Surgeons hold an arm out for minutes at a time while working with fine instruments, and the arm tires and trembles. They need a wearable arm-assist suit for the left arm. The wearer moves the arm freely, gives a command, and the suit then holds shoulder and elbow exactly where they are. It does not have to lift or drive the arm.

It is worn over scrubs, standing or seated, in a dry operating theatre. The team must see at a glance whether the arm is held. If power fails, a held arm must not drop, and the wearer must be able to free it by hand. Hospitals may later want a right arm on the same suit.

This is a premium product, and function comes before price. The maker is a small equipment firm with a general workshop. It has the usual outside suppliers for casting, moulding, machining, sheet metal, printing, heat treatment, textiles and electronics.

| Need | Target or limit |
|---|---|
| Volume | 30 a year |
| Load at the forearm | 4.6 kg, arm and instrument |
| Holding torque | shoulder 25 N m, elbow 10 N m, at any angle, without steps |
| Shoulder, from hanging | 15° back to 105° forward |
| Elbow, from straight | 0 to 115° |
| Sideways swing of the arm | at least 80° |
| Arm left at rest, not held | no sideways drift |
| Hold or release after command | within 0.5 s |
| Hold after power loss | 10 minutes |
| Worn mass | at most 6.5 kg |
| Depth behind the hips | at most 160 mm |
| Supply | worn, 14.4 V, 4 hours a charge |
| Shoulder to elbow | 270 to 290 mm |
| Gowned forearm | up to 80 mm wide, 260 to 300 mm round below the elbow |
| Chest and waist | 70 mm tighter to 140 mm looser than medium |
| Command | by hand, or by the theatre's foot switch with a 5.5 x 2.1 mm plug |

# The design

## What a held arm asks of the joints

The worst pose is the arm straight and level. I put the whole 45 N at the outer strap of the forearm support, 0.15 m beyond the elbow, with the longest upper arm of 0.30 m.

- Shoulder: 45 × 0.45 = 20 N m. The suit's own arm parts add about 4 N m, so 25 N m is a fair rating.
- Elbow: 45 × 0.15 = 7 N m, against 10 N m.

The suit only has to hold, so no joint needs a motor.

## Holding at any angle

| Option | At the brief's limits | Verdict |
|---|---|---|
| Geared motors | 25 N m at the shoulder; the wearer drags the gearing along when free | heavy and stiff |
| Toothed lock, 72 teeth | 5° steps, 39 mm at 0.45 m | breaks "without steps" |
| Electromagnetic brakes | typically 2 kg or more for 25 N m | takes too much of the 6.5 kg |
| Thin friction discs, clamped by air | force made by a small cylinder, pump carried at the waist | chosen |

The friction ring runs from 58 to 78 mm diameter, a mean radius of 34 mm. With 900 N and a friction of 0.3, each face holds 900 × 0.3 × 0.034 = 9.2 N m. Three rotors give the shoulder six faces and 55 N m. One rotor gives the elbow two faces and 18 N m. Lining pressure is 900 N / 2,136 mm² = 0.42 MPa.

Splined discs would rattle. Here each rotor is a slotted diaphragm clamped to the hub, and each stator hangs on six thin leaves screwed to the housing. Both bend along the axis only, so a locked joint has no play in its plates.

## 900 N from a 20 mm piston

A piston pressing directly at 0.5 MPa would need a 48 mm bore. A 20 mm bore gives 157 N, about 150 N after its seals. The spring that draws the wedge back takes about 20 N. A 1:8 wedge between two rollers turns the remaining 130 N into 1,040 N in theory, and I count on 900 N.

The 4 mm stroke opens the pack by 0.5 mm, and 5 mm more is spare for flex and wear. An M6 screw, reached through the hollow hub, resets the bite. The clamping force closes inside the housing, so the joint bearing doesn't carry it. That bearing is one preloaded crossed-roller ring, 40 x 51 x 5, good for 60 N m of tilt. The forearm sits about 0.1 m to its side, which asks 4.5 N m. The back unit's head leans 14° forward, so with the arm swung out the shoulder's axis tilts too and adds 45 N × sin 14° × 0.45 m = 5 N m.

## Getting round the shoulder

A single upright hinge behind the back would swing the arm about the wrong point. A ball joint would droop. I use a chain: six upright pins, 15° each, 90° in all, then a swivel with 26° more. Tongues in pockets end each pin's travel.

Height makes the chain stiff against droop. With everything stretched out in one line, the root carries 45 N × 0.71 m plus 20 N × 0.4 m, about 40 N m. The bushes are 48 mm apart, so each takes 830 N, or 17 MPa on 6 x 8 mm. They are rated for 80 MPa. If somebody leans on the arm until the shoulder's linings slip at 55 N m, with about 113 N at the forearm, the root sees 88 N m and the bushes 38 MPa. The swivel's bushes are only 24 mm apart and work harder: 45 N × 0.535 m plus about 5 N m for the suit's parts is 29 N m, or 25 MPa, and 57 MPa at the slip.

The head of the back unit leans 14° forward, and the pins lean with it. Gravity therefore tries to swing the chain: 40 N m × sin 14° = 10 N m at worst. Disc springs press a brass pad on each hinge with 560 N. I estimate 2.7 N m of drag, enough for an arm resting in front but not for one swung out. More drag would make free movement tiring. So the chain root needs a tilting seat on the yoke, to set the pins upright for the wearer's working posture, and lower, so that the joint stays level with the shoulder: 3° off then asks 40 N m × sin 3° = 2.1 N m, which the drag holds if my estimate is right. The shoulder's stops must move to suit, and both the drag and how much a surgeon's lean varies have to be measured.

## Down the back to the hips

A milled yoke takes the chain's moment into a spine head, which is screwed to a folded frame. The spine's weakest section is its 13 mm leg at the 20 mm window: 40 N m / 0.65 cm³ = 62 MPa, or 135 MPa when the shoulder slips, even if the frame carried nothing. The yoke has two equal wings, and a spare leaf on the right one takes a second chain.

The pump and a flat battery sit at the waist, where their weight is easiest to carry. The belt's webbing is clamped to the metal bracket, so its pull bypasses the foam.

## Safe when power goes

A 0.1 litre reservoir feeds two valves. The lock valve is open at rest and the release valve closed, so stored air closes or keeps both locks. A hand dump valve empties the system, and the wedge springs (18 to 22 N against 9 N of seal drag) then free the arm. The stop button cuts pump and valves. On a power loss or a stop, an arm that is moving freely is gripped too, which could hurt a patient. The buyer must still say whether a free arm should stay free; if so, the valves must be a latching kind.

## Materials and processes at 30 a year

No tooling pays back, so shapes come from plate, bar, sheet and printing.

| Pieces | Material | Process | What it asks of the shape |
|---|---|---|---|
| Chain segments, housings, lock blocks, spine head | 6061-T6 | milling | round pocket corners, few set-ups |
| Yoke, chain root, shoulder link | 7075-T6 | milling | same; the higher loads are here |
| Hubs, carriers, clamp rings, pressure plates | 7075-T6 | turning; all but the pressure plates are then drilled | round profiles |
| Frame, back cover, cylinder covers, top bracket | 5052-H32 | laser and bend | holes near bends drilled afterwards |
| Arm plates and bar | 6061-T6 | laser, then milled bores | flat |
| Rotors, stators | 301 spring steel, 0.5 mm | laser | flat leaves and slots |
| Wedges, rollers | O1 tool steel | hardened, ground | stock left on the tracks |
| Hinge pins | 420 stainless | turned, hardened, ground | plain diameter |
| Waist case and lid | PA12 | powder printing | bosses and battery rail in one piece |
| Light covers | translucent resin | resin printing | thin cap |
| Forearm shell | PC | bent hot | one sheet, one curve |
| Vest and belt | foam and fabric | cut, sewn | bound edges |

Bought: pump, valves, reservoir, fittings, air indicators, seals, battery, switches, bearings, bushes, disc springs, buckles and fasteners.

## Lines across moving joints

Two 4 mm tubes and the lamp leads run behind the chain, close to its pins, in loose ties. The tubes branch at two Y unions. The shoulder's tubes make an S through the bracket's window. The elbow's hang in a 13 mm conduit loop, long enough for the raised arm. Each joint has a ring of 64 LEDs, lit only while a sensor finds pressure in the lock line.

Without power the rings go dark while the arm stays held, so each joint's lock tube also passes through an air indicator, 12 mm thick. Air pushes its orange band into view at 0.4 MPa, and a spring, made to order, hides it again by 0.35 MPa. There the piston gives 110 N, or 83 N after seals and wedge spring, so the elbow still holds 18 × 83 / 130 = 11 N m and the shoulder's linings 35 N m. From 2 m away, 12 mm spans 20 minutes of arc, and a good eye can part one.

## Assembly and service

1. Frame, spine head, waist bracket, reservoir, yoke, controller and manifold.
2. Back cover, chain root and top bracket. One countersunk screw and two dowels hold the chain root when the top bracket comes off again.
3. Chain, bracket and shoulder link, with the drag screws set.
4. Each joint is built on the bench, its adjuster is set with the wedge out, and it is screwed to its link. The upper arm's bar goes on between the two joints.
5. Forearm support, waist unit with its lines and battery, belt, and last the vest. The back cover comes off again while the lines from below are connected.

## Check against the brief

| Target | Verdict |
|---|---|
| 30 a year | met, no piece needs its own mould or die |
| Load 4.6 kg | asks 24 N m of the shoulder and 7 N m of the elbow, within their ratings; to be tested |
| Holding torque 25 and 10 N m | shoulder 42 N m, limited by its hub screws, elbow 18 N m, both calculated; to be tested |
| Any angle, no steps | met |
| Shoulder range | missed: the joint turns from -20 to 120°, but a hanging arm clears the belt only with the chain swung out, which also cuts the backward reach; the shoulder link must set its joint further out, by an amount to be worked out, and the suit grows wider there; the forearm support and the wearer's elbow go out with it, so reach in front of the chest must be tried on wearers |
| Elbow range | met, 0 to 130° |
| Sideways swing 80° | met, 90° in the chain alone |
| No sideways drift | missed with the chain straight or swung out: 2.7 N m against up to 10 N m |
| 0.5 s | wedge 4 mm at 50 mm/s = 0.08 s, plus filling the tubes; to be tested |
| 10 minutes without power | air may fall to about 0.32 MPa before the elbow holds less than 10 N m; leakage to be tested |
| Held state seen at a glance | met with power by the lamps, and without it by the orange bands, which show only while the elbow can hold 11 N m; below that a joint may still grip unseen until the dump valve is pressed; to be tried in a theatre |
| Freed by hand without power | dump valve and wedge springs; to be tested |
| 6.5 kg | budget 5.0 kg, piece-by-piece estimate 5.7 kg without the tilting seat and the wider link; to be weighed with them |
| Depth 160 mm | met, about 140 mm |
| Standing or seated | seated use not shown: the waist case hangs about 145 mm below the belt's middle, and its room above a theatre stool must be worked out before release |
| 4 hours | 0.2 A standing uses 0.8 of 3 Ah, leaving 1.6 h of pumping at 1.4 A; to be tested |
| Upper arm | met, 260 to 300 mm in steps of 10 |
| Forearm | met, 91 mm inside the liner; band closes from 235 to 335 mm |
| Chest and waist | 80 mm in, 160 mm out by the webbing; to be tried on wearers |
| Command by hand or foot switch | both inputs are there, a switch on the chest band and a 5.5 x 2.1 mm socket in the waist lid; the controller's program that acts on them isn't in the design yet and must be written and tested |
| Right arm later | partly met: the spare leaf gives a mounting; the right chain, its tilting seat, its air and its wiring are still to be designed |
| Cost | not costed |

Weak spots still open:

- The chain does not lock, so only its drag holds the shoulder sideways, and the brief's "exactly where they are" is missed. The pins need a lock, unless the buyer agrees that the wearer steadies the arm sideways; that answer isn't in yet.
- There is no axis for lifting the arm sideways. Whether surgeons need one is a question for the buyer.
- The back length is fixed. Which lengths it must fit has to be asked as well.
- The hub stack holds by screw friction. Six M4 at 3 kN give 18 kN × 0.15 × 15.5 mm = 42 N m. That is above the rating but below the linings' 55 N m, so these screws are tightened with a torque screwdriver, set on a trial joint to give 3 kN.

The model that follows doesn't have the tilting seat or the wider shoulder link yet. Both must be in place before release: a drifting arm could hurt a patient, and without the link the shoulder misses its range.

design.py (build123d, millimetres) builds the pieces and their assembly, and ends with product, the parts list, where each made piece names the folder of its shop programs. Part 1 of 4:

FILE: design.py
"""Arm-locking suit for surgeons, left arm: back unit, shoulder chain, two air-clamped disc joints, waist unit and vest."""
import math
from collections import defaultdict
from functools import cache

from build123d import *


# ---------------------------------------------------------------- sizes
PITCH = {2: 0.4, 2.5: 0.45, 3: 0.5, 4: 0.7, 5: 0.8, 6: 1}
CLEAR = {2: 2.4, 2.5: 2.9, 3: 3.4, 4: 4.5, 5: 5.5}
SUNK_HEAD = 2.24  # ISO 10642, times the thread
DOWEL_D, DOWEL_FIT, DOWEL_L = 4, 0.02, 12  # ISO 8734 m6: reamed this much under where it is pressed, and over where it slips
TIGHT_D, SLIP_D = DOWEL_D - DOWEL_FIT, DOWEL_D + DOWEL_FIT
DOWEL_ZONE = 0.02  # ISO 1101 position of the dowel holes and pilots that go together in pairs

BACK_X, KINK_Z = 250, 524.5  # back of the column, and where its head leans forward, over the waist unit's lowest edge
HEAD_TILT, WAIST_TILT = 14, 12
CHAIN_BEND, SWIVEL_BEND, ARM_DROP, ELBOW_BEND = 5.5, 18, 35, 78
UPPER_ARM = 290
SHOULDER_RANGE, ELBOW_RANGE = (-20, 120), (0, 130)  # from hanging, from straight
ARM_RAISED = 90 - HEAD_TILT - ARM_DROP

# Column: x from its back face, z from the kink
COLUMN_W, COLUMN_D, COLUMN_H = 60, 45, 325
COVER_T, COVER_TOP, COVER_R = 1, -41, 1.5
FRAME_T, FRAME_TOP, FRAME_BOTTOM, FRAME_LIP, FRAME_EAR = 2.5, -10, -322, 22, -46
WEB_X = FRAME_T - COLUMN_D  # inside of the frame's web
INSIDE_Y = COLUMN_W / 2 - COVER_T - FRAME_T
COVER_SCREW_X, COVER_SCREW_Z = -33, [-106 - 65 * k for k in range(4)]
FLOOR_X, FLOOR_Y, FLOOR_NOTCH = -20, {"lead": -16, "air": 0, "harness": 16}, 9  # ways through the column's floor
BRACKET_T, BRACKET_R = 2.5, 3
FACE_Y, WING_ANGLE, WING_L, WING_H, HEAD_H = 47, 26, 48, 64, 122
WING_Z = HEAD_H - WING_H / 2
TAIL_L, ARMPIT_R = 40, 15
WING_SCREW_X, WING_SCREW_Z, WING_NOTCH_D = (21, 39), (73, 95), 5
TAIL_SCREW_Y, TAIL_SCREW_Z = 10, (-9, -31)
BUTTON_Z, BUTTON_D = 108, 12
LEAF_T, LEAF_X, LEAF_Z = 6, (12, 44.5), (66, 102)
SPARE_X, SPARE_H, SPARE_OUT = WING_L + 0.5, 60, 22
YOKE_T, YOKE_ROOT, YOKE_Z, YOKE_REACH = 11, 14, (68, 100), 44
SPINE_W, SPINE_T, SPINE_LEG, SPINE_BACK, SPINE_FOOT, SPINE_NECK, SPINE_TOP = 43, 17, 13, -34, -62, 16, 112
SPINE_WINDOW_D, SPINE_CORE_D, SPINE_CORE_PITCH = 20, 10.5, 12.5  # lightening
SPINE_SCREW_Y, SPINE_SCREW_Z, YOKE_SCREW_Z = 13, (-22, -54), (75, 93)
HANGER_D, HANGER_X, HANGER_Y, HANGER_R, HANGER_RISE, HANGER_LEAN, HANGER_L, HANGER_SEAT = 4, -40, 15, 7, 14, 70, 22, 10
PLUGS = {"supply": (0, -24), "pressure switch": (-5, -15.5), "hand switch": (5, -15.5), "lock valve": (-18, 16), "release valve": (18, 16), "shoulder lamp": (-9, 16), "elbow lamp": (9, 16), "mode button": (0, 24), "lock sensor": (0, 16)}
BOARD_W, BOARD_H, BOARD_T, BOARD_Z, BOARD_HOLES, SPACER_H = 46, 58, 1.6, 37, (16, 24.5), 4
MANIFOLD_X, MANIFOLD_Z, GALLERY_X, GALLERY_Z, PORT_Y, CHANNEL_X = -20.5, (-38, -2), -15, -20, 17.5, -25
SIDE_SCREW, TIE_SCREW_X, TIE_SCREW_Z, FRAME_SPACER_D = (-8, -33), -36, (-16, -36), 8
HATCH_AT, HATCH, HATCH_LIP, BUFFER_Z = (-13.5, -60), (16, 21), 2.5, -146  # the capped opening to the relief valve
SENSOR_AT, SENSOR_D, SENSOR_L = (-16, -44, 26), 10, 18
TANK_D, TANK_L, TANK_X, TANK_TOP, TANK_CLIP_Z, TANK_CLIP_T = 32, 150, -23.5, -110, (-135, -235), 1.5
VEST_SCREW_Y, VEST_SCREW_Z, VEST_SPACER_D = 16, (-100, -205, -262), 8

# Shoulder chain: x along a link, y outward, z along its pins
SEGMENTS, CHAIN_PITCH, CHAIN_H, KNUCKLE_R, LUG_H, CHAIN_SWING = 5, 22, 70, 6, 7, 7.5
LUG_NOSE, LUG_ROOM = 5.2, 6.2  # from a pin to its lug's end, and to the shoulder that clears it
FORK_Z, FORK_X, RIB_X, RIB_Y, RIB_T = CHAIN_H / 2 - LUG_H, 7, 3, 8.5, 1.8
RECESS, RECESS_Z, NOTCH_Z, TIE_D = (6, 5), 30, 17, 2.5
TONGUE_L, TONGUE_Z, POCKET_Y, POCKET_R = 16.7, 17, 3.75, 2.1  # a tongue on each knuckle lies flat on the next link's pocket at each end of the swing
PIN_D, PIN_HOLE, PIN_END, CLIP_GROOVE = 6, 6.02, 2.2, (4, 0.75)  # groove for DIN 6799 4
BUSH_D, BUSH_L, BUSH_FLANGE, END_PLAY = 8, 8, (10, 1), 0.05
KNUCKLE_Z = FORK_Z - BUSH_FLANGE[1] - END_PLAY
ROOT_PIN = (56, -BRACKET_T - KNUCKLE_R)
BRACKET_L, BRACKET_Y, BARREL_R, BARREL_H, BARREL_FORK = 64, 9, 12, 60, 16
BARREL_GAP, WINDOW_X, WINDOW_Z = 14, (17, 43), 26
STRIP_X, STRIP_H, STRIP_T, STRIP_SCREWS = (1, 15), 64, 2, (11, 12)
CONDUIT_D, CLIP_ARM, BRACKET_CLIP = 13, 12, (23, -30)
TEE_X, TEE_Y, TEE_Z, TEE_L, TEE_FORK = -24, -17, {"lock": -13, "release": 7}, 28, 4.2  # the Y unions, behind the last pin
MARKER_D, MARKER_L, MARKER_OFF, MARKER_Z = 7, 26, 19, {"lock": -18, "release": -14}  # coloured sleeves on the tubes
INDICATOR_D = 12  # on each joint's lock tube, as long as a sleeve
LAMP_PLUG, LAMP_PLUG_D = (4, 22), 6
SWIVEL_RANGE, SWIVEL_TONGUE, SWIVEL_TONGUE_Z, SWIVEL_POCKET_Y = (-14, 12), 18, 12, 6
POCKET_END, SWIVEL_POCKET_END = TONGUE_L + 0.4, BRACKET_L - SWIVEL_TONGUE - 0.4
LINK_L, LINK_HALF = 85, BARREL_FORK - BUSH_FLANGE[1] - END_PLAY
DRAG_SCREW, DRAG_R, SWIVEL_DRAG_R, DRAG_PAD, DRAG_SPRING_L, DRAG_THREAD = 6, 11.4, 9, (4.9, 6.5), 4.6, 9

# Disc joint: z outward from the housing's underside, the tab toward -x
DISC_R, HOUSING_H = 50, 26
TAB_X, TAB_Y, TAB_Z, TAB_SCREWS, TONGUE_X = -70, 28, (6, 17), (-62, 22), -51
TAB_DOWELS = (-56, 14.5)
CAVITY_R, LAND_R, LAND_BLEND, LANDS, LAND_START, COVER_SCREW_R = 46, 4.7, 3.2, 6, 30, 44.2
SEAL_R, SEAL_GROOVE = 47.5, (1.3, 0.75)  # O-ring 94 x 1, which keeps wear dust in
SHAFT_D, BORE_D, BEARING_W, SHOULDER_D, LIP_D = 40, 51, 5, 42.5, 47  # a crossed-roller ring of size 4005 and its shoulders: it bears 60 N m of tilt
SEAT_PLAY, DUST_GAP = 0.01, 0.3  # the ring comes preloaded, so it slips into both seats
NIP, NIP_BAND = 0.15, 0.02  # both clamps bear on the rings before they seat, also on a ring that is 0.12 narrow (ISO 492)
RETAINER_T, RETAINER_R, RETAINER_SCREW_R, BOSS_R, SKIRT_R, DECK_T = 2.5, 33.5, 28.8, 32.5, 48.2, 2
BEARING_TOP = RETAINER_T + BEARING_W
DECK_Z = BEARING_TOP + DECK_T
STOP_R, STOP_ANGLE, STOP_SEAT, STOP_SLOT, POST_WALL = 44.5, 210, 11, 4.4, 1.7
PLATE_T, PLATE_TOP = 5, -0.5
PLATE_Z = PLATE_TOP - PLATE_T
PILOT_D, PILOT_PLAY, HUB_SCREW_R, HUB_BORE, HUB_TOP, CLAMP_RING_T = 20, 0.1, 15.5, 14, 15.5, 4.5
FRICTION_R, ROTOR_T, STATOR_T, LINING_T, BOND = (29, 39), 0.5, 0.5, 0.47, 0.03  # linings are faced to size, and bonded in a press against gauge blocks
SPACER_T = ROTOR_T + 2 * (LINING_T + BOND)
STAGE_T = STATOR_T + SPACER_T
CARRIER_Z = (BEARING_TOP, DECK_Z + STATOR_T + BOND + LINING_T)
# No plate is keyed: each is screwed fast, and reaches its friction ring by leaves that bend along the axis only
EAR_AT, EAR_D, EAR_START, LEAF_W, LEAF_SWEEP, LEAF_ROOT = 42.6, 6, 45, 2.5, 32, 5  # a stator's six leaves
SLOT_R, SLOT_W, SLOTS, BRIDGE = (22.3, 26.8), 1.5, 3, 6  # a rotor's diaphragm
ROTORS = {"shoulder": 3, "elbow": 1}
PACK_TOP = {name: DECK_Z + STATOR_T + count * STAGE_T for name, count in ROTORS.items()}
PACK_SCREWS = {"shoulder": (12, 25), "elbow": (8, 20)}  # lengths through the stators and through the rotors
CROWN, CROWN_TOP, CROWN_BOSS, BELL_R, BELL_SPIGOT = (4.5, 8.5), 24.5, 6, (22.3, 27.5), 0.4  # the pressure plate, over its pack
ADJUSTER, STEM_Z = 6, 26  # a set screw in the pressure plate sets where the wedge bites
COVER_D, COVER_Z, HAT_R, HAT_Z, SPIGOT_R, WELL_D = 96.6, 29, 26, 33.5, (39, 41.2), 13
HAT_X = (-23.5, 13)  # flats on the hat, for lightness
LAMP_R, LAMP_T, LAMP_SCREW_R, LAMP_SCREW_ANGLES, LAMPS = (27, 40.5), 1, 31, (0, 120, 240), 64
LIGHT_TOP, LIGHT_ROUND, LIGHT_IN, LIGHT_SCREW_Y, LEAD_Z = 35.3, 6, 48.5, 22.5, 31.5
BLOCK_X, BLOCK_Y, BLOCK_TOP, NECK_X, NECK_Y = (-10, 12), 17, 59.5, -22, 13
BLOCK_SCREWS, PALE_SCREW_X = (6, 13.2), -16
ROD_Z, CYLINDER_X, CYLINDER_Y, CYLINDER_H, FOOT_T = 47.5, -62, 14, 24, 9
CYLINDER_SCREWS, CYLINDER_PORTS, FOOT_SCREWS, FOOT_WAY_D = (10, 8.5), ((-10, -8), (0, 0)), (-66, 8), 9
PISTON_D, PISTON_X, PISTON_RECESS, ROD_D, ROD_END, ROD_RELIEF, AIR_PLAY = 20, (-52, -46), (12, 2), 8, 6, (3, 1.2), 0.1
GLAND_D, GLAND_X, PASSAGE_D, CROSS_WAY_D, CORD, RING_GROOVE = 21, -30, 2.5, 2, 1.5, (2, 1.2)  # three O-rings of one cord
PALE_T, PALE_LOW, PALE_PLAY = 1, 36.5, 0.3
WEDGE_X, WEDGE_W, WEDGE_HEAD, WEDGE_TOP, WEDGE_MID, WEDGE_SLOPE, WEDGE_STROKE = (-17, 5.5), 10, (-10, 52), 50, 46, 1 / 8, 4
WAY_TOP, WAY_END = WEDGE_HEAD[1] + 0.6, 10.5  # the wedge can go 5 further, for flex and wear between settings
ROLLER_D, ROLLER_PIN, ROLLER_BORE, CAGE_W, SIDE_PLAY = 8, 3, 5, 9, 0.2  # needle cages K 3 x 5 x 9
NEEDLE_PLAY = 0.01  # the raceway is 5 F6, for needles that run on an m6 dowel
UPPER_ROLLER_Z = WEDGE_TOP + ROLLER_D / 2
LOWER_ROLLER_Z = WEDGE_MID - ROLLER_D / 2 * math.hypot(1, WEDGE_SLOPE)
GUIDE, GUIDE_TOP, PLUNGER_Z, STEM_D = (12, 18), 46.5, (35, 45), 8
SPRING_D, SPRING_WIRE, SPRING_FREE, SPRING_COILS = 11, 0.8, 12, 3
SPRING_L = PLUNGER_Z[0] - COVER_Z
WEDGE_SPRING_D, WEDGE_SPRING_WIRE, WEDGE_SPRING_FREE, WEDGE_SPRING_COILS = 16, 1.2, 36, 5  # 18 to 22 N against 9 of the seals: without air the wedge backs out
WEDGE_SPRING_L = GLAND_X - PISTON_X[1]

# Upper arm and forearm: x from the joint along the limb
ARM_Y, ARM_END, ARM_HOLE_Y, ARM_HOLE_X = 19, 208, 9, range(100, 201, 10)
BAR_Y, BAR_START, BAR_FLARE, BAR_SCREW_X, BAR_CLIP = 21, 122, (205, 220), (160, 190), (138, 14)
WINDOW_R, WINDOW_W = 33, 11
HEEL_X, HEEL_Y, REST_Y, REST_T, REST_R, REST_TOP = (-38, 18), 62, 64, 5, 7.5, 39
REST_SCREWS = [(x, 50) for x in (-28, -10, 8)]
CUFF_Z, CUFF_YAW, TRAY_Y, TRAY_END, TRAY_SCREW_X = -55, 15, 17, 125, (30, 110)  # the forearm points in toward the chest
SHELL_T, LINER_T, TAPE_T, SLEEVE_T = 2.5, 6, 1.5, 3
SHELL_FLAT, SHELL_R, SHELL_SIDE = 8, 45, 9  # 91 inside the liner, for a man's gowned forearm
SHELL_ROUTE = [SHELL_FLAT, (SHELL_R, 90), SHELL_SIDE]
SHELL_ROWS = [(0, -36, 175), (14, -32, 175), (32, 20, 175), (54, 80, 173), (87.5, 98, 168)]
LINER_ROWS = [(0, -30, 172), (13, -26, 172), (29, 24, 172), (49, 84, 170), (80.5, 101, 165)]
CUFF_STRAP_X, CUFF_STRAP_W, CUFF_CROWN_R, CUFF_WRAP = (115, 150), 25, 34, 45
SLEEVE_X, SLEEVE_SIDE, SLEEVE_LAP, SLEEVE_HEM, SLEEVE_HOOK_W = (48, 82), 16, 14, 3, 25  # 282 round as drawn; its lap closes it from 235 to 335

# Waist unit: x back from the face of the waist bracket, z up from its bend
WAIST_Z, WAIST_T, WAIST_Y, WAIST_LEG, WAIST_L, WAIST_R = -332, 5, 22, -272, 170, 20
WAIST_SCREW_Y, WAIST_SCREW_Z, CASE_SCREW_Z, BELT_SCREW_Z = 14, (-280, -312), (-100, -160), (-40, -60)
WAIST_SLOT_Y, WAIST_SLOT_Z = 8, (-163, -74)  # lightening
CASE_X, CASE_Y, CASE_Z, LID_TOP, CASE_WALL, CASE_R = (8, 78), 68, (-182, -62), -42, 2.5, 5
CASE_MID = sum(CASE_X) / 2
CASE_STEP, LID_RIB, LID_PANEL = (71, -164), ((19, 70), (-41, 57), 1.5), ((16, 70), (-58, -49), 0.6)
VENTS, VENT_PITCH, VENT_SIZE, VENT_AT = 7, 5.6, (3, 62), (43, -131)
FILTER_SCREW_X, FILTER_SCREW_Z, FILTER, FILTER_T = 14, (-115, -167), ((20, 66), (-173, -96)), 2
LID_SCREWS = (28.5, 61.5)
SHOE_T, SHOE_Y, SHOE_H, RAIL_H, RAIL_T, RAIL_END = 8, 50, 62, (46, 36), 4, 42
RAIL_PLAY, SHOE_FLARE, FLARE_ANGLE, BATTERY_SEAM = 0.3, 2, 30, -44
BATTERY, BATTERY_Z, CONTACT_Z = (38, 114, 80), -116, 10
LATCH_Y, LATCH_H, LATCH_DEEP = (-40, -34), 14, 3
PUMP_HOLES, PUMP_FOOT, BOBBIN_H = (14, 36), (40, 86), 8
LID_PARTS = {"harness": (31, 17), "air": (31, -6), "fuse": (31, 44), "stop": (57, 44), "dump": (57, 12), "pedal": (58, -12), "power": (43, -52)}
TERMINAL_Y, TERMINAL_SCREW_X, TERMINAL_H = -31, 13.5, 10

# Vest: a route is the middle of the cloth, as flats and bends (radius, angle); rows are (length along it, lower edge, upper edge)
FOAM_T, FACING_T, BINDING_T, BINDING_W, STIFFENER_T, FLAP_T = 4, 0.5, 0.6, 7, 2, 1
BAND_T, FACING_OUT, WEBBING_OUT = FOAM_T + FACING_T, (FOAM_T + FACING_T) / 2, (FOAM_T + TAPE_T) / 2 + FACING_T
CHEST_ROUTE = [55, (110, 90), 40, (105, 90), 60]
CHEST_ROWS = [(0, -240, -74), (60, -234, -75), (106, -229, -80), (148, -226, -85), (186, -226, -92), (229, -227, -96), (281, -222, -98), (448, -218, -100)]
LUMBAR_ROUTE = [55, (110, 49), 9]
LUMBAR_ROWS = [(0, -300, -241), (60, -300, -235), (96, -300, -231), (126, -300, -250), (158, -300, -280)]
PAD_BOTTOM, PAD_ROUTE = -300, [280, (100, HEAD_TILT), 86]
PAD_ROWS = [(0, -76, 76), (225, -76, 76), (250, -88, 88), (292, -88, 88), (312, -106, 106), (360, -104, 104), (390, -72, 72)]
STIFFENER, STIFFENER_Z = (108, 270), -160
BELT_ROUTE = [70, (85, 90), 48, (95, 90), 60]
BELT_ROWS = [(43, -141, 44), (105, -136, 46), (131, -128, 43), (160, -118, 52), (202, -104, 64), (245, -105, 66), (330, -112, 52), (418, -114, 44)]
# Belt and chest band stand 80 open at the front, and their webbing is reeved through both halves of a buckle: each draws in by 80, or lets out by 160
WEBBING_Z, WEBBING_W, CHEST_WEBBING_Z, CHEST_WRAP, WEBBING_TAIL, REEVE_R = -50, 38, -159, 50, 75, 2.5
BUCKLE, BUCKLE_BAR, BUCKLE_MOUTH = (78, 46, 10), 30, 18
HIP_PLATE, HIP_PLATE_Z, BELT_CLAMP_T = (140, 100), -72, 5
HIP_PAD_ROUTE, HIP_PAD_ROWS = [70, (78.5, 36), 4], [(0, -146, -14), (70, -148, -14), (100, -152, -14), (122, -132, -30)]
FLAP, SEAM, SEAM_S = (112, 90), (20, 124), 95
SHOULDER_SLOPE, STRAP_START, STRAP_ROUTE = 25, 20, [65, (102, 90), 54, (70, 74.6), 82]
STRAP_ROWS = [(0, 10, 70), (65, -5, 59), (225, -9, 57), (279, -7, 59), (371, 15, 77), (451, 54, 104)]
TAIL_W, TAIL_LAP, TAIL_FREE, TAIL_HEM, TAIL_ROUTE = 25, 38, 100, 14, [124, (40, 25), 53.5, (40, -37), 80, (60, 12), 98]
ADJUSTER_S, ADJUSTER_BAR, TAB_R = 70, 4, 9  # the ladder lock
STUD_S, STUD_Z, STUD_D = 290, 6, 3
HAND_SWITCH_S = -112

# ---------------------------------------------------------------- ways of building
X, Y, Z = Vector(1, 0, 0), Vector(0, 1, 0), Vector(0, 0, 1)
SIDES = (-1, 1)
DOWN, UP = (Align.CENTER, Align.CENTER, Align.MAX), (Align.CENTER, Align.CENTER, Align.MIN)
SIDE_VIEW = Plane.XZ  # sketches in x and z


def polar(r, angle):
    return Vector(r * math.cos(math.radians(angle)), r * math.sin(math.radians(angle)))


def spot(x, y, z, out=Z):
    """The mouth of a hole, and the place of its screw: +z points out of the work."""
    return Plane((x, y, z), z_dir=out).location


def deeper(spots, by):
    return [s * Pos(0, 0, -by) for s in spots]


def ring_of(r, angles, z, out=Z):
    return [spot(polar(r, a).X, polar(r, a).Y, z, out) for a in angles]


def drilled(spots, d, depth, lead=0.0):
    with Locations(*spots):
        Cylinder(d / 2, depth, align=DOWN, mode=Mode.SUBTRACT)
        if lead:
            Cone(d / 2, d / 2 + lead, lead, align=DOWN, mode=Mode.SUBTRACT)


def tapped(spots, size, depth):
    """A blind thread, and the tap drill's hole beyond it."""
    drilled(spots, size, depth)
    drilled(spots, size - PITCH[size], depth + 2.5 * PITCH[size])


def countersunk(spots, size, depth):
    drilled(spots, CLEAR[size], depth, lead=(SUNK_HEAD * size - CLEAR[size]) / 2)


def slab(xs, ys, zs, mode=Mode.ADD):
    with Locations((sum(xs) / 2, sum(ys) / 2, sum(zs) / 2)):
        Box(abs(xs[1] - xs[0]), abs(ys[1] - ys[0]), abs(zs[1] - zs[0]), mode=mode)


def rod(at, d, length, mode=Mode.ADD):
    with Locations(at):
        Cylinder(d / 2, length, align=UP, mode=mode)


def both(half):
    return (-half, half)


def outline(*corners):
    """A face through corners (x, y), or (x, y, radius) where one is rounded."""
    face = Face(Wire.make_polygon([c[:2] for c in corners]))
    for x, y, *radius in corners:
        if radius and radius[0]:
            face = face.fillet_2d(radius[0], [min(face.vertices(), key=lambda v: math.hypot(v.X - x, v.Y - y))])
    return face if face.normal_at().Z > 0 else -face


def mirrored(*corners):
    """Corners of an outline that is symmetric about the x axis, from those above it."""
    return (*corners, *((x, -y, *r) for x, y, *r in corners[::-1]))


def panel(xs, ys, r=0):
    return outline((xs[0], ys[0], r), (xs[1], ys[0], r), (xs[1], ys[1], r), (xs[0], ys[1], r))


def raised(face, z0, z1, mode=Mode.ADD, plane=Plane.XY):
    extrude(plane.offset(z0) * face, amount=z1 - z0, dir=plane.z_dir, mode=mode)


def turned(*corners):
    """Revolves a profile of (radius, z) about the z axis."""
    revolve(Plane.XZ * outline(*corners), Axis.Z)


def corners_near(shapes, points):
    return [min(shapes, key=lambda e: (e.center() - Vector(p)).length) for p in points]


def length_of(route):
    return sum(leg[0] * math.radians(abs(leg[1])) if isinstance(leg, tuple) else leg for leg in route)


def along(route, s, aside=0.0):
    """The place at length s on a route that leaves the origin along +x (mirrored for s < 0); bends turn toward +y."""
    point, heading, left = Vector(), 0.0, abs(s)
    for leg in route:
        run = min(left, length_of([leg]))
        left -= run
        if isinstance(leg, tuple):
            r = math.copysign(*leg)
            point += polar(r, heading + 90) - polar(r, heading + 90 + math.degrees(run / r))
            heading += math.degrees(run / r)
        else:
            point += polar(run, heading)
    way = math.copysign(1, s)
    return Pos(way * point.X, point.Y) * Rot(0, 0, way * heading) * Pos(0, aside)


def outside(route, by):
    """The route of a layer that lies outside another."""
    return [(leg[0] + by, leg[1]) if isinstance(leg, tuple) else leg for leg in route]


def further(route, s, by):
    """The length along that outer layer to the place over s."""
    marks = [length_of(route[:k]) for k in range(len(route) + 1)]
    turn = sum((min(abs(s), b) - a) / leg[0] for leg, a, b in zip(route, marks, marks[1:]) if isinstance(leg, tuple) and abs(s) > a)
    return s + math.copysign(turn, s) * by


def bent_section(route, t, symmetric=False):
    """The section of a bent sheet whose middle follows the route."""
    marks = [length_of(route[:k]) for k in range(len(route) + 1)]
    marks = [-s for s in marks[:0:-1]] + marks[1:] if symmetric else marks
    edges = [Edge.make_line(along(route, s, -t / 2).position, along(route, s, t / 2).position) for s in (marks[0], marks[-1])]
    for side in SIDES:
        for a, b in zip(marks, marks[1:]):
            p, m, q = (along(route, s, side * t / 2).position for s in (a, (a + b) / 2, b))
            edges.append(Edge.make_line(p, q) if ((p + q) / 2 - m).length < 1e-6 else Edge.make_three_point_arc(p, m, q))
    return Face(Wire.combine(edges)[0])


def edges_at(rows, s):
    """Lower and upper edge of a cloth at length s: a smooth curve through its rows."""
    s = min(max(abs(s), rows[0][0]), rows[-1][0])
    k = max(i for i in range(len(rows) - 1) if rows[i][0] <= s)
    step = rows[k + 1][0] - rows[k][0]
    t, found = (s - rows[k][0]) / step, []
    for column in (1, 2):
        rates = [(b[column] - a[column]) / (b[0] - a[0]) for a, b in zip(rows, rows[1:])]
        slopes = [rates[0] * bool(rows[0][0]), *(2 * p * q / (p + q) if p * q > 0 else 0 for p, q in zip(rates, rates[1:])), rates[-1]]
        found.append((1 + 2 * t) * (1 - t) ** 2 * rows[k][column] + t * t * (3 - 2 * t) * rows[k + 1][column] + step * t * (1 - t) * ((1 - t) * slopes[k] - t * slopes[k + 1]))
    return found


class Cloth:
    """A flat-cut panel laid along a route. hand -1 mirrors it; inset draws its edges in; holes are (length along, z, diameter); hem is its binding's width."""

    def __init__(self, route, rows, t, symmetric=False, hand=1, inset=0, holes=(), hem=BINDING_W):
        self.route, self.rows, self.t, self.symmetric, self.hand, self.inset, self.holes, self.hem = route, rows, t, symmetric, hand, inset, holes, hem
        self.start, self.end = (-rows[-1][0] if symmetric else rows[0][0]) + inset, rows[-1][0] - inset

    def edges(self, s):
        low, high = edges_at(self.rows, s)
        return sorted((self.hand * (low + self.inset), self.hand * (high - self.inset)))

    def stations(self, step):
        count = math.ceil((self.rows[-1][0] - self.rows[0][0]) * (1 + self.symmetric) / step)
        return [self.start + (self.end - self.start) * k / count for k in range(count + 1)]

    def rim(self, aside):
        """Lower edge, far end, upper edge and near end, in the layer at that distance from the middle."""
        stations = self.stations(min(*(leg[0] / 9 for leg in self.route if isinstance(leg, tuple)), *((b[0] - a[0]) / 5 for a, b in zip(self.rows, self.rows[1:]))))
        low, high = ([(along(self.route, s, aside) * Pos(0, 0, self.edges(s)[k])).position for s in stations] for k in (0, 1))
        return [Edge.make_spline(low, parameters=stations), Edge.make_line(low[-1], high[-1]), Edge.make_spline(high, parameters=stations), Edge.make_line(low[0], high[0])]

    def trimmed(self, inset):
        return Cloth(self.route, self.rows, self.t, self.symmetric, self.hand, inset)

    def facing(self):
        """The nylon on a foam panel's outside, which takes its pull."""
        longer = lambda s: further(self.route, s, FACING_OUT)
        return Cloth(outside(self.route, FACING_OUT), [(longer(s), *edges) for s, *edges in self.rows], FACING_T, self.symmetric, self.hand, BINDING_W, [(longer(s), *rest) for s, *rest in self.holes])


def webbing(route, width, t=TAPE_T, **more):
    return Cloth(route, [(s, *both(width / 2)) for s in (0, length_of(route))], t, **more)


def lofted(pairs):
    """The solid that ruled faces between pairs of edges shut in."""
    solid = Solid(Shell([Face.make_surface_from_curves(a, b) for a, b in pairs]))
    return solid if solid.volume > 0 else Solid(solid.wrapped.Reversed())


def punched(cloth):
    for s, z, d in cloth.holes:
        drilled([along(cloth.route, s) * spot(0, cloth.t, z, Y)], d, 2 * cloth.t)


def cut_panel(cloth):
    back, front = (cloth.rim(s * cloth.t / 2) for s in SIDES)
    with BuildPart() as p:
        add(lofted([*zip(back, front), back[::2], front[::2]]))
        punched(cloth)
    return p.part


def cut_webbing(cloth):
    with BuildPart() as p:
        raised(bent_section(cloth.route, cloth.t, cloth.symmetric), *cloth.edges(0))
        punched(cloth)
    return p.part


@cache
def binding(cloth):
    """Woven tape, folded over a panel's edge; its stitches draw the inner leaf into the foam."""
    out, within = -cloth.t / 2, cloth.t / 2 + 0.1
    fold = [(0, out - BINDING_T), (0, within), (BINDING_W, within), (BINDING_W, within - BINDING_T), (BINDING_T, within - BINDING_T), (BINDING_T, out), (BINDING_W, out), (BINDING_W, out - BINDING_T)]
    rims = [cloth.trimmed(min(inset, cloth.hem)).rim(aside) for inset, aside in fold]
    with BuildPart() as p:
        add(lofted([pair for k in range(len(rims)) for pair in zip(rims[k - 1], rims[k])]))
    return p.part


# ---------------------------------------------------------------- skeleton
BASE = Pos(BACK_X, 0, KINK_Z)
TO_HEAD = Pos(BRACKET_T, 0, 0) * Rot(0, -HEAD_TILT, 0)
HEAD = BASE * TO_HEAD
WING = {-1: Pos(0, -FACE_Y, WING_Z) * Rot(0, 0, -90 - WING_ANGLE), 1: Pos(0, FACE_Y, WING_Z) * Rot(0, 0, 90 + WING_ANGLE) * Rot(180, 0, 0)}  # in the head
PINS = [HEAD * WING[-1] * Pos(*ROOT_PIN) * Rot(0, 0, -CHAIN_BEND)]
for _ in range(SEGMENTS):
    PINS.append(PINS[-1] * Pos(CHAIN_PITCH, 0) * Rot(0, 0, -CHAIN_BEND))
BRACKET = PINS[-1]
SWIVEL = BRACKET * Pos(BRACKET_L, 0) * Rot(0, 0, -SWIVEL_BEND)
TO_DISC = Pos(LINK_L, -TAB_Z[0]) * Rot(-90, 0, 0)
SHOULDER = SWIVEL * TO_DISC
ARM = SHOULDER * Rot(0, 0, ARM_DROP)
TO_ELBOW = Pos(UPPER_ARM, 0, PLATE_TOP)
ELBOW = ARM * TO_ELBOW
FOREARM = ELBOW * Rot(0, 0, -ELBOW_BEND)
TO_TRAY = Pos(0, REST_Y, CUFF_Z) * Rot(0, CUFF_YAW, 0)
CUFF = FOREARM * TO_TRAY * Plane((0, -SHELL_T / 2, 0), x_dir=Z, z_dir=X).location
TO_WAIST = Pos(WEB_X, 0, WAIST_Z) * Rot(0, WAIST_TILT, 0)
WAIST = BASE * TO_WAIST
CHEST = BASE * Plane((-COLUMN_D - BAND_T + FOAM_T / 2, 0, 0), x_dir=Y, z_dir=Z).location
PAD = BASE * Plane((-COLUMN_D - 2 * BAND_T - STIFFENER_T + FOAM_T / 2, 0, PAD_BOTTOM), x_dir=Z, z_dir=-Y).location
BELT_IN = -TAPE_T - BAND_T  # the belt's inner face, at the back
BELT = {side: WAIST * Plane((BELT_IN + FOAM_T / 2, 0, 0), x_dir=side * Y, z_dir=side * Z).location for side in SIDES}
STRAP_U = (HEAD.inverse() * PAD * along(PAD_ROUTE, length_of(PAD_ROUTE), BAND_T)).position.X
STRAP = {side: HEAD * Rot(-side * SHOULDER_SLOPE, 0, 0) * Plane((STRAP_U, 0, STRAP_START), x_dir=Z, z_dir=-Y).location for side in SIDES}

# Screws, each pattern in the frame of the assembly that it belongs to
COVER_SPOTS = [spot(COVER_SCREW_X, s * COLUMN_W / 2, z, s * Y) for s in SIDES for z in COVER_SCREW_Z]
SIDE_SPOTS = [spot(SIDE_SCREW[0], s * (INSIDE_Y + FRAME_T), SIDE_SCREW[1], s * Y) for s in SIDES]
FLANGE_SPOTS = [spot(TIE_SCREW_X, s * (INSIDE_Y + FRAME_T), z, s * Y) for s in SIDES for z in TIE_SCREW_Z]
SPINE_SIDE_SPOTS = deeper(FLANGE_SPOTS, INSIDE_Y + FRAME_T - SPINE_W / 2)
HATCH_SPOT = SIDE_VIEW.offset(COLUMN_W / 2).location * Pos(*HATCH_AT)
BUFFER_SPOT = spot(0, 0, BUFFER_Z, X)
TAIL_SPOTS = [spot(BRACKET_T, s * TAIL_SCREW_Y, z, X) for s in SIDES for z in TAIL_SCREW_Z]
SPINE_SPOTS = [spot(-COLUMN_D, s * SPINE_SCREW_Y, z, -X) for s in SIDES for z in SPINE_SCREW_Z]
WAIST_SPOTS = [spot(-COLUMN_D, s * WAIST_SCREW_Y, z, -X) for s in SIDES for z in WAIST_SCREW_Z]
CLINCH_SPOTS = [spot(WEB_X, s * VEST_SCREW_Y, z, X) for s in SIDES for z in VEST_SCREW_Z]
GROMMET_SPOTS = [spot(FLOOR_X, y, -COLUMN_H, -Z) for y in FLOOR_Y.values()]
TANK_SPOTS = [spot(WEB_X, 0, z, X) for z in TANK_CLIP_Z]
VALVE_SPOTS = [Pos(GALLERY_X, s * PORT_Y, MANIFOLD_Z[1]) * Rot(0, 0, 90 + 90 * s) for s in SIDES]  # outlets outward, clear of the supply plug
PORT_SPOTS = [spot(GALLERY_X, k * PORT_Y, MANIFOLD_Z[0], -Z) for k in (-1, 0, 1)]
PLUG_SPOT = spot(GALLERY_X, INSIDE_Y, GALLERY_Z, Y)
WING_SPOTS = {s: [spot(x, 0, s * (WING_Z - z), Y) for x in WING_SCREW_X for z in WING_SCREW_Z] for s in SIDES}
LEAF_DOWELS = [spot(x, -BRACKET_T, sum(WING_SCREW_Z) / 2 - WING_Z, Y) for x in WING_SCREW_X]
LEAF_SPOTS = {s: spot(sum(WING_SCREW_X) / 2, -BRACKET_T, s * (WING_Z - sum(WING_SCREW_Z) / 2), Y) for s in SIDES}  # hold the arm while the top bracket is off
YOKE_SPOTS = [spot(SPINE_BACK - SPINE_T, s * SPINE_SCREW_Y, z, -X) for s in SIDES for z in YOKE_SCREW_Z]
BOARD_SPOTS = [spot(SPINE_BACK, s * BOARD_HOLES[0], BOARD_Z + k * BOARD_HOLES[1], X) for s in SIDES for k in SIDES]
SPINE_WINDOW = spot(WEB_X, 0, sum(SPINE_SCREW_Z) / 2, -X)
SPINE_CORES = [TO_HEAD * spot(SPINE_BACK - SPINE_T / 2, SPINE_W / 2, z, Y) for z in (*(BOARD_Z + k * SPINE_CORE_PITCH for k in (-1, 0, 1)), sum(YOKE_SCREW_Z) / 2)]
SPARE_SPOTS = [spot(SPARE_X, SPARE_OUT - 8, k * SPARE_H / 3, -X) for k in (-1, 0, 1)]
HANGER_SPOTS = [spot(HANGER_X, s * HANGER_Y, SPINE_TOP) for s in SIDES]
STRIP_SPOTS = [spot(STRIP_SCREWS[0], BRACKET_Y, s * STRIP_SCREWS[1], Y) for s in SIDES]
BRACKET_CLIP_SPOT = Plane((BRACKET_CLIP[0], BRACKET_Y, BRACKET_CLIP[1]), x_dir=X, z_dir=Y).location
DRAG_SPOT, SWIVEL_DRAG_SPOT = spot(DRAG_R, 0, CHAIN_H / 2), spot(BRACKET_L - SWIVEL_DRAG_R, 0, -BARREL_H / 2, -Z)
RECESS_X = (RIB_X + CHAIN_PITCH - LUG_ROOM) / 2
TIE_SPOT = spot(RECESS_X + 1, -KNUCKLE_R, -RECESS_Z, -Y)
BAR_CLIP_SPOT = Plane((*BAR_CLIP, PLATE_TOP + TAB_Z[0]), x_dir=-Y, z_dir=Z).location
LAND_ANGLES = [LAND_START + 360 * k / LANDS for k in range(LANDS)]
LID_SPOTS = ring_of(COVER_SCREW_R, LAND_ANGLES, COVER_Z)
EAR_ANGLES = [EAR_START + 360 * k / LANDS for k in range(LANDS)]
EAR_SPOTS = ring_of(EAR_AT, EAR_ANGLES, DECK_Z)
RETAINER_SPOTS = ring_of(RETAINER_SCREW_R, LAND_ANGLES, 0, -Z)
HUB_DOWEL = spot(HUB_SCREW_R, 0, PLATE_Z, -Z)
ROD_AXIS = spot(0, 0, ROD_Z, X)
TAB_DOWEL_SPOTS = [spot(TAB_DOWELS[0], s * TAB_DOWELS[1], TAB_Z[0], -Z) for s in SIDES]
TONGUE_DOWEL_SPOTS = deeper(TAB_DOWEL_SPOTS, -TAB_Z[0])
STOP_SPOT = ring_of(STOP_R, [STOP_ANGLE], 0, -Z)[0]
TAB_SPOTS = [spot(TAB_SCREWS[0], s * TAB_SCREWS[1], TAB_Z[1]) for s in SIDES]
FOOT_SPOTS = [spot(FOOT_SCREWS[0], s * FOOT_SCREWS[1], 0, -Z) for s in SIDES]
BLOCK_SPOTS = [spot(k * BLOCK_SCREWS[0], s * BLOCK_SCREWS[1], HOUSING_H, -Z) for k in SIDES for s in SIDES]
LAMP_SPOTS = ring_of(LAMP_SCREW_R, LAMP_SCREW_ANGLES, COVER_Z + LAMP_T)
LIGHT_SPOTS = [spot(0, s * LIGHT_SCREW_Y, LIGHT_TOP) for s in SIDES]
CYLINDER_SPOTS = [spot(CYLINDER_X - FOOT_T, s * CYLINDER_SCREWS[0], ROD_Z - s * CYLINDER_SCREWS[1], -X) for s in SIDES]
AIR_SPOTS = [spot(CYLINDER_X, y, ROD_Z + z, -X) for y, z in CYLINDER_PORTS]
ROD_SIDE = Vector(0, *CYLINDER_PORTS[0])
CROSS_WAY_L, CROSS_WAY_X = 7, GLAND_X - 5
CROSS_WAY = spot(CROSS_WAY_X, ROD_SIDE.Y, ROD_Z + ROD_SIDE.Z, X - ROD_SIDE.normalized()) * Pos(0, 0, CROSS_WAY_L)  # drilled aslant through the bore's mouth
FOOT_WAYS = [*deeper(AIR_SPOTS, -FOOT_T), spot(CYLINDER_X - FOOT_T, 0, LEAD_Z, -X)]
PALE_SPOT = spot(PALE_SCREW_X, 0, BLOCK_TOP + PALE_T)
LENGTH_SPOTS = [spot(x, s * ARM_HOLE_Y, PLATE_TOP) for x in ARM_HOLE_X for s in SIDES]
BAR_SPOTS = [spot(x, s * ARM_HOLE_Y, PLATE_TOP + TAB_Z[0]) for x in BAR_SCREW_X for s in SIDES]
REST_SPOTS = [spot(x, y, PLATE_Z - REST_T, -Z) for x, y in REST_SCREWS]
TRAY_SPOTS = [TO_TRAY * spot(x, 0, 0, -Y) for x in TRAY_SCREW_X]
CASE_SPOTS = [spot(0, s * WAIST_SCREW_Y, z, -X) for s in SIDES for z in CASE_SCREW_Z]
BELT_SPOTS = [spot(0, s * WAIST_SCREW_Y, z, -X) for s in SIDES for z in BELT_SCREW_Z]
CASE_LID_SPOTS = [spot(CASE_MID + k * LID_SCREWS[0], s * LID_SCREWS[1], CASE_Z[1]) for k in SIDES for s in SIDES]
PUMP_SPOTS = [spot(CASE_MID + k * PUMP_HOLES[0], s * PUMP_HOLES[1], CASE_Z[0], -Z) for k in SIDES for s in SIDES]
TERMINAL_SPOT = Pos(CASE_MID, TERMINAL_Y, LID_TOP - CASE_WALL) * Rot(180, 0, 0)
TERMINAL_THREADS = [spot(s * TERMINAL_SCREW_X, 0, 0, -Z) for s in SIDES]
TERMINAL_SCREWS = deeper([TERMINAL_SPOT * s for s in TERMINAL_THREADS], -CASE_WALL)
FILTER_SPOTS = [spot(VENT_AT[0] + s * FILTER_SCREW_X, -CASE_Y, z, -Y) for s in SIDES for z in FILTER_SCREW_Z]


# ---------------------------------------------------------------- back unit
@cache
def make_back_frame():
    r = 1.5 * FRAME_T
    flange = -COVER_T - 2 - WEB_X - FRAME_T
    with BuildPart() as p:
        section = bent_section([INSIDE_Y - FRAME_T, (r, 90), flange], FRAME_T, symmetric=True)
        raised(section, FRAME_BOTTOM, FRAME_TOP, plane=Plane((WEB_X - FRAME_T / 2, 0, 0), x_dir=-Y, z_dir=Z))
        lip = FRAME_LIP - COLUMN_D
        raised(outline((lip, FRAME_BOTTOM - 1), (1, FRAME_BOTTOM - 1), (1, FRAME_EAR), (lip, FRAME_EAR, 8)), -COLUMN_W, COLUMN_W, Mode.SUBTRACT, SIDE_VIEW)
        drilled(deeper(COVER_SPOTS, COVER_T), 4.2, FRAME_T)  # M3 clinch nuts
        drilled(SIDE_SPOTS + FLANGE_SPOTS + WAIST_SPOTS, CLEAR[4], FRAME_T)
        drilled(SPINE_SPOTS, CLEAR[5], FRAME_T)
        drilled(CLINCH_SPOTS, 5.4, FRAME_T)  # M4 clinch nuts
        drilled(TANK_SPOTS, 2.5, FRAME_T)
    return p.part


def hatch(lip=0.0):
    return panel(both(HATCH[0] / 2 + lip), both(HATCH[1] / 2 + lip), 2 + lip)


@cache
def make_back_cover():
    r = COVER_R + COVER_T / 2
    edge = COVER_R + COVER_T
    with BuildPart() as p:
        section = bent_section([COLUMN_W / 2 - edge, (r, 90), COLUMN_D - 2 - edge], COVER_T, symmetric=True)
        raised(section, edge - COLUMN_H, COVER_TOP, plane=Plane((-COVER_T / 2, 0, 0), x_dir=Y, z_dir=Z))
        floor = bent_section([(r, 90), -WEB_X - WAIST_T - 2 - edge], COVER_T)
        raised(floor, 1 - INSIDE_Y, INSIDE_Y - 1, plane=Plane((-COVER_T / 2, 0, edge - COLUMN_H), x_dir=-Z, z_dir=Y))
        drilled([*COVER_SPOTS, BUFFER_SPOT], CLEAR[3], COVER_T)
        raised(hatch(), -COVER_T, 0, Mode.SUBTRACT, Plane(HATCH_SPOT))
        drilled(GROMMET_SPOTS, 11, COVER_T)
        for y in FLOOR_Y.values():  # the grommets slide out, so that the cover comes off with the lines left in place
            slab((WEB_X, FLOOR_X), (y - FLOOR_NOTCH / 2, y + FLOOR_NOTCH / 2), (-COLUMN_H, COVER_T - COLUMN_H), Mode.SUBTRACT)
    return p.part


@cache
def make_top_bracket():
    r, low, tail = BRACKET_R + BRACKET_T / 2, HEAD_H - WING_H, COLUMN_W / 2
    setback = lambda angle: (BRACKET_R + BRACKET_T) * math.tan(math.radians(angle / 2))
    with BuildPart() as p:
        wings = bent_section([FACE_Y - setback(WING_ANGLE), (r, WING_ANGLE), WING_L - setback(WING_ANGLE)], BRACKET_T, symmetric=True)
        raised(wings, low, HEAD_H, plane=Plane((-BRACKET_T / 2, 0, 0), x_dir=Y, z_dir=Z))
        stem = bent_section([low - setback(HEAD_TILT), (r, HEAD_TILT), TAIL_L - setback(HEAD_TILT)], BRACKET_T)
        raised(stem, -tail, tail, plane=Plane((-BRACKET_T / 2, 0, low), x_dir=-Z, z_dir=Y))
        with BuildSketch() as armpits:
            add(panel(both(tail + ARMPIT_R), (low - ARMPIT_R, low)))
            with Locations(*[(s * (tail + ARMPIT_R), low - ARMPIT_R) for s in SIDES]):
                Circle(ARMPIT_R, mode=Mode.SUBTRACT)
        raised(armpits.sketch, -BRACKET_T, 0, plane=Plane.YZ)
        tips = [(WING[s] * Pos(WING_L, -BRACKET_T / 2, k * WING_H / 2)).position for s in SIDES for k in SIDES]
        tips += [(TO_HEAD.inverse() * Pos(BRACKET_T / 2, s * tail, -TAIL_L)).position for s in SIDES]
        fillet(corners_near(p.edges(), tips), 4)
        drilled([WING[s] * w for s in SIDES for w in WING_SPOTS[s]] + [TO_HEAD.inverse() * t for t in TAIL_SPOTS], CLEAR[4], BRACKET_T)
        drilled([spot(0, 0, BUTTON_Z, X)], BUTTON_D + 0.2, BRACKET_T)
        drilled([WING[s] * spot(WING_L, 0, s * (WING_Z - z), Y) for s in SIDES for z in WING_SCREW_Z], WING_NOTCH_D, BRACKET_T)
    return p.part


@cache
def make_spine_head():
    """Carries the yoke's moment down into the frame"""
    def leaning(u, w):
        at = (TO_HEAD * Pos(u, 0, w)).position
        return at.X, at.Z

    def knee(x, u):
        return leaning(u, (leaning(u, 0)[0] - x) / math.sin(math.radians(HEAD_TILT)))

    front = SPINE_BACK - SPINE_T
    with BuildPart() as p:
        side = outline((WEB_X, SPINE_FOOT), (WEB_X + SPINE_LEG, SPINE_FOOT), knee(WEB_X + SPINE_LEG, SPINE_BACK), leaning(SPINE_BACK, SPINE_TOP), leaning(2 * HANGER_X - SPINE_BACK, SPINE_TOP),
                       leaning(front, YOKE_Z[1]), leaning(front, SPINE_NECK), (WEB_X, FRAME_TOP + 3, 6.5))
        raised(side, -SPINE_W / 2, SPINE_W / 2, plane=SIDE_VIEW)
        drilled(deeper(SPINE_SPOTS, FRAME_T), 5, SPINE_LEG)
        tapped(SPINE_SIDE_SPOTS, 4, 8)
        countersunk([TO_HEAD * s for s in YOKE_SPOTS], 5, SPINE_T)
        tapped([TO_HEAD * s for s in BOARD_SPOTS], 3, 6)
        drilled([TO_HEAD * s for s in HANGER_SPOTS], HANGER_D + 0.1, HANGER_SEAT)
        drilled([SPINE_WINDOW], SPINE_WINDOW_D, SPINE_LEG)
        drilled(SPINE_CORES, SPINE_CORE_D, SPINE_W)
    return p.part


@cache
def make_yoke():
    """Carries the chain's root, and backs both wings of the top bracket"""
    under = BRACKET_T + LEAF_T
    on_wing = lambda x, depth: tuple((WING[1] * Pos(x, -depth)).position)[:2]
    knee = lambda depth: (-depth, FACE_Y - depth * math.tan(math.radians(WING_ANGLE / 2)))
    with BuildPart() as p:
        plan = outline(*mirrored((*knee(under), 6), on_wing(YOKE_REACH, under), on_wing(YOKE_REACH, under + YOKE_T), (*knee(under + YOKE_T), 12), (-under - YOKE_ROOT, SPINE_W / 2, 6.5), (SPINE_BACK, SPINE_W / 2)))
        raised(plan, *YOKE_Z)
        drilled([(WING[s] * w * Pos(0, 0, -under)) for s in SIDES for w in WING_SPOTS[s]], 4, YOKE_T)
        drilled(deeper([WING[s] * LEAF_SPOTS[s] for s in SIDES], LEAF_T), 4, YOKE_T)
        drilled(deeper([WING[-1] * s for s in LEAF_DOWELS], LEAF_T), TIGHT_D, YOKE_T)
        tapped(deeper(YOKE_SPOTS, SPINE_T), 5, 11)
        drilled([spot((SPINE_BACK - under) / 2, 0, YOKE_Z[1])], 16, YOKE_Z[1] - YOKE_Z[0])  # way for the button's lead
    return p.part


@cache
def make_spare_leaf():
    """Takes the chain of a right arm."""
    inner, start = -BRACKET_T - LEAF_T, SPARE_X
    with BuildPart() as p:
        raised(outline((LEAF_X[0], inner), (start + LEAF_T, inner, 4), (start + LEAF_T, SPARE_OUT, 2.5), (start, SPARE_OUT, 2.5), (start, -BRACKET_T), (LEAF_X[0], -BRACKET_T)), *both(SPARE_H / 2))
        drilled(deeper(WING_SPOTS[1], BRACKET_T), CLEAR[4], LEAF_T)
        countersunk([LEAF_SPOTS[1]], 4, LEAF_T)
        drilled(SPARE_SPOTS, CLEAR[5], LEAF_T)
    return p.part


@cache
def make_hanger_loop():
    half = [Vector(0, 0, -HANGER_SEAT), Vector(0, 0, HANGER_RISE)]
    half.append(half[1] + Vector(math.sin(math.radians(HANGER_LEAN)), 0, math.cos(math.radians(HANGER_LEAN))) * (HANGER_L + HANGER_R))
    with BuildPart() as p:
        with BuildLine() as path:
            FilletPolyline(*[v - Y * HANGER_Y for v in half], *[v + Y * HANGER_Y for v in half[::-1]], radius=HANGER_R)
        with BuildSketch(Plane(half[0] - Y * HANGER_Y)):
            Circle(HANGER_D / 2)
        sweep(path=path.line)
    return p.part


@cache
def make_manifold():
    """One gallery joins reservoir, pressure switch, relief valve and both valves"""
    with BuildPart() as p:
        slab((MANIFOLD_X, 0), both(INSIDE_Y), MANIFOLD_Z)
        tapped(deeper(SIDE_SPOTS, FRAME_T) + deeper(TAIL_SPOTS, BRACKET_T), 4, 7)
        tapped(VALVE_SPOTS + PORT_SPOTS, 5, 5.5)
        tapped([PLUG_SPOT], 5, 7)
        drilled([PLUG_SPOT], 4.2, INSIDE_Y + PORT_Y + 2)
        drilled(VALVE_SPOTS, 2.5, MANIFOLD_Z[1] - GALLERY_Z)
        drilled(PORT_SPOTS, 2.5, GALLERY_Z - MANIFOLD_Z[0])
    return p.part


@cache
def make_controller():
    with BuildPart() as p:
        raised(panel(both(BOARD_W / 2), both(BOARD_H / 2), 2), 0, BOARD_T)
        with GridLocations(2 * BOARD_HOLES[0], 2 * BOARD_HOLES[1], 2, 2):
            Hole(1.6)
    return p.part


# ---------------------------------------------------------------- shoulder chain
def knuckle_side(start, pin):
    """Corners of a link's side view from its top edge to the tip of its tongue."""
    shoulder, front = pin - LUG_ROOM, pin + KNUCKLE_R
    return (start, CHAIN_H / 2), (shoulder, CHAIN_H / 2), (shoulder, KNUCKLE_Z, 2.1), (front, KNUCKLE_Z), (front, TONGUE_Z, 2.1), (pin + TONGUE_L, TONGUE_Z)


def fork_side():
    """Corners of the two lugs round a knuckle."""
    return (FORK_X, FORK_Z, 2.1), (1 - LUG_NOSE, FORK_Z), (-LUG_NOSE, FORK_Z + 1)


def tongue(pocket, swing, length):
    """The plan of a tongue whose flanks lie on a pocket's walls when it has swung that far either way."""
    flank = lambda x: (x, (pocket - x * math.sin(math.radians(swing))) / math.cos(math.radians(swing)))
    return outline(*mirrored(flank(0), flank(length)))

def tongue_pocket(half, high, start, end, r=POCKET_R):
    raised(panel(both(half), both(high + r + 0.1), r), start, end, Mode.SUBTRACT, Plane.YZ)


def drag_bore(at, depth):
    drilled([at], DRAG_SCREW, DRAG_THREAD)
    drilled([at], DRAG_SCREW - PITCH[DRAG_SCREW], depth)


def bush_seats(x, y, half):
    for s in SIDES:
        drilled([spot(x, y, s * half, s * Z)], BUSH_D, half, lead=0.3)


@cache
def make_chain_segment():
    shoulder = CHAIN_PITCH - LUG_ROOM
    with BuildPart() as p:
        with BuildSketch() as plan:
            add(panel((-LUG_NOSE, CHAIN_PITCH), both(KNUCKLE_R)))
            add(panel((RIB_X, shoulder), (0, RIB_Y)))
            with Locations((CHAIN_PITCH, 0)):
                Circle(KNUCKLE_R)
                add(tongue(POCKET_Y, CHAIN_SWING, TONGUE_L + 1))
        raised(plan.sketch, *both(CHAIN_H / 2))
        raised(outline(*mirrored(*fork_side(), *knuckle_side(-LUG_NOSE, CHAIN_PITCH))), *both(RIB_Y + 1), Mode.INTERSECT, SIDE_VIEW)
        slab((RIB_X, shoulder), (RIB_Y - RIB_T, RIB_Y), both(CHAIN_H / 2))  # the outer face reaches over the knuckle before it
        with BuildSketch(SIDE_VIEW.offset(-RIB_Y)) as recesses:
            with Locations(*[(RECESS_X, s * RECESS_Z) for s in SIDES]):
                RectangleRounded(*RECESS, 1.6)
            with Locations(*[(shoulder, s * NOTCH_Z) for s in SIDES]):
                Circle(1.7)
        extrude(recesses.sketch, amount=RIB_Y - KNUCKLE_R, mode=Mode.SUBTRACT)
        drilled([TIE_SPOT], TIE_D, 2 * KNUCKLE_R)  # for the ties that hold the tubes
        tongue_pocket(POCKET_Y, TONGUE_Z, FORK_X, POCKET_END)
        drag_bore(DRAG_SPOT, CHAIN_H / 2 - TONGUE_Z)
        drilled([spot(0, 0, CHAIN_H / 2)], PIN_HOLE, CHAIN_H)
        bush_seats(CHAIN_PITCH, 0, KNUCKLE_Z)
    return p.part


@cache
def make_chain_root():
    x, y = ROOT_PIN
    low, high = (z - WING_Z for z in LEAF_Z)
    with BuildPart() as p:
        with BuildSketch() as plan:
            add(panel((LEAF_X[0], x), (-BRACKET_T - LEAF_T, -BRACKET_T)))
            add(panel((LEAF_X[1], x), (y - KNUCKLE_R, y + KNUCKLE_R)))
            with Locations(ROOT_PIN):
                Circle(KNUCKLE_R)
                add(tongue(POCKET_Y, CHAIN_SWING, TONGUE_L + 1))
        raised(plan.sketch, *both(CHAIN_H / 2))
        side = outline((LEAF_X[0], low, 4), (LEAF_X[0], high, 4), (LEAF_X[1], high, 4), *mirrored(*knuckle_side(LEAF_X[1], x)), (LEAF_X[1], low, 4))
        raised(side, 0, 20, Mode.INTERSECT, SIDE_VIEW)
        drilled(deeper(WING_SPOTS[-1], BRACKET_T), CLEAR[4], LEAF_T)
        countersunk([LEAF_SPOTS[-1]], 4, LEAF_T)
        drilled(LEAF_DOWELS, SLIP_D, LEAF_T)
        bush_seats(x, y, KNUCKLE_Z)
    return p.part


@cache
def make_drag_pad():
    with BuildPart() as p:
        Cylinder(DRAG_PAD[0] / 2, DRAG_PAD[1], align=UP)
    return p.part


def pin(span):
    """Hardened and ground, with a groove for an E-clip outside each lug."""
    r, root, start, end = PIN_D / 2, CLIP_GROOVE[0] / 2, span / 2 + END_PLAY, span / 2 + PIN_END
    with BuildPart() as p:
        turned(*mirrored((r, start), (root, start), (root, start + CLIP_GROOVE[1]), (r, start + CLIP_GROOVE[1]), (r, end - 0.4), (r - 0.4, end), (0, end)))
    return p.part


@cache
def make_chain_pin():
    return pin(CHAIN_H)


@cache
def make_swivel_pin():
    return pin(BARREL_H)


@cache
def make_shoulder_bracket():
    blend, wall = 3.2, BRACKET_L - BARREL_GAP
    groove = (BRACKET_L - math.sqrt((BARREL_R + blend) ** 2 - (BRACKET_Y + blend) ** 2), BRACKET_Y + blend)
    with BuildPart() as p:
        with BuildSketch() as plan:
            add(outline(*mirrored((-LUG_NOSE, KNUCKLE_R), (FORK_X, KNUCKLE_R), (FORK_X, BRACKET_Y), (groove[0], BRACKET_Y), groove, (BRACKET_L, 0.1))))
            with Locations(groove, (groove[0], -groove[1])):
                Circle(blend, mode=Mode.SUBTRACT)
            with Locations((BRACKET_L, 0)):
                Circle(BARREL_R)
        raised(plan.sketch, *both(CHAIN_H / 2))
        end = BRACKET_L + BARREL_R + 1
        side = outline(*mirrored(*fork_side(), (-LUG_NOSE, CHAIN_H / 2), (WINDOW_X[0], CHAIN_H / 2), (wall, BARREL_H / 2, 20), (end, BARREL_H / 2), (end, BARREL_FORK), (wall, BARREL_FORK, 2.2)))
        raised(side, *both(BARREL_R + 1), Mode.INTERSECT, SIDE_VIEW)
        raised(panel(WINDOW_X, both(WINDOW_Z), blend), *both(BRACKET_Y), Mode.SUBTRACT, SIDE_VIEW)
        tongue_pocket(POCKET_Y, TONGUE_Z, FORK_X, WINDOW_X[0])
        tongue_pocket(SWIVEL_POCKET_Y, SWIVEL_TONGUE_Z, SWIVEL_POCKET_END, BRACKET_L, 3.1)
        drilled(STRIP_SPOTS, 3, BRACKET_Y - POCKET_Y)
        tapped([BRACKET_CLIP_SPOT], 3, 6)
        drilled([spot(0, 0, CHAIN_H / 2)], PIN_HOLE, CHAIN_H)
        drilled([spot(BRACKET_L, 0, BARREL_H / 2)], PIN_HOLE, BARREL_H)
        drag_bore(DRAG_SPOT, CHAIN_H / 2 - TONGUE_Z)
        drag_bore(SWIVEL_DRAG_SPOT, BARREL_H / 2 - BARREL_FORK)
    return p.part


@cache
def make_bracket_strip():
    with BuildPart() as p:
        raised(panel(STRIP_X, both(STRIP_H / 2), 2), -BRACKET_Y - STRIP_T, -BRACKET_Y, plane=SIDE_VIEW)
        drilled(deeper(STRIP_SPOTS, -STRIP_T), CLEAR[3], STRIP_T)
    return p.part
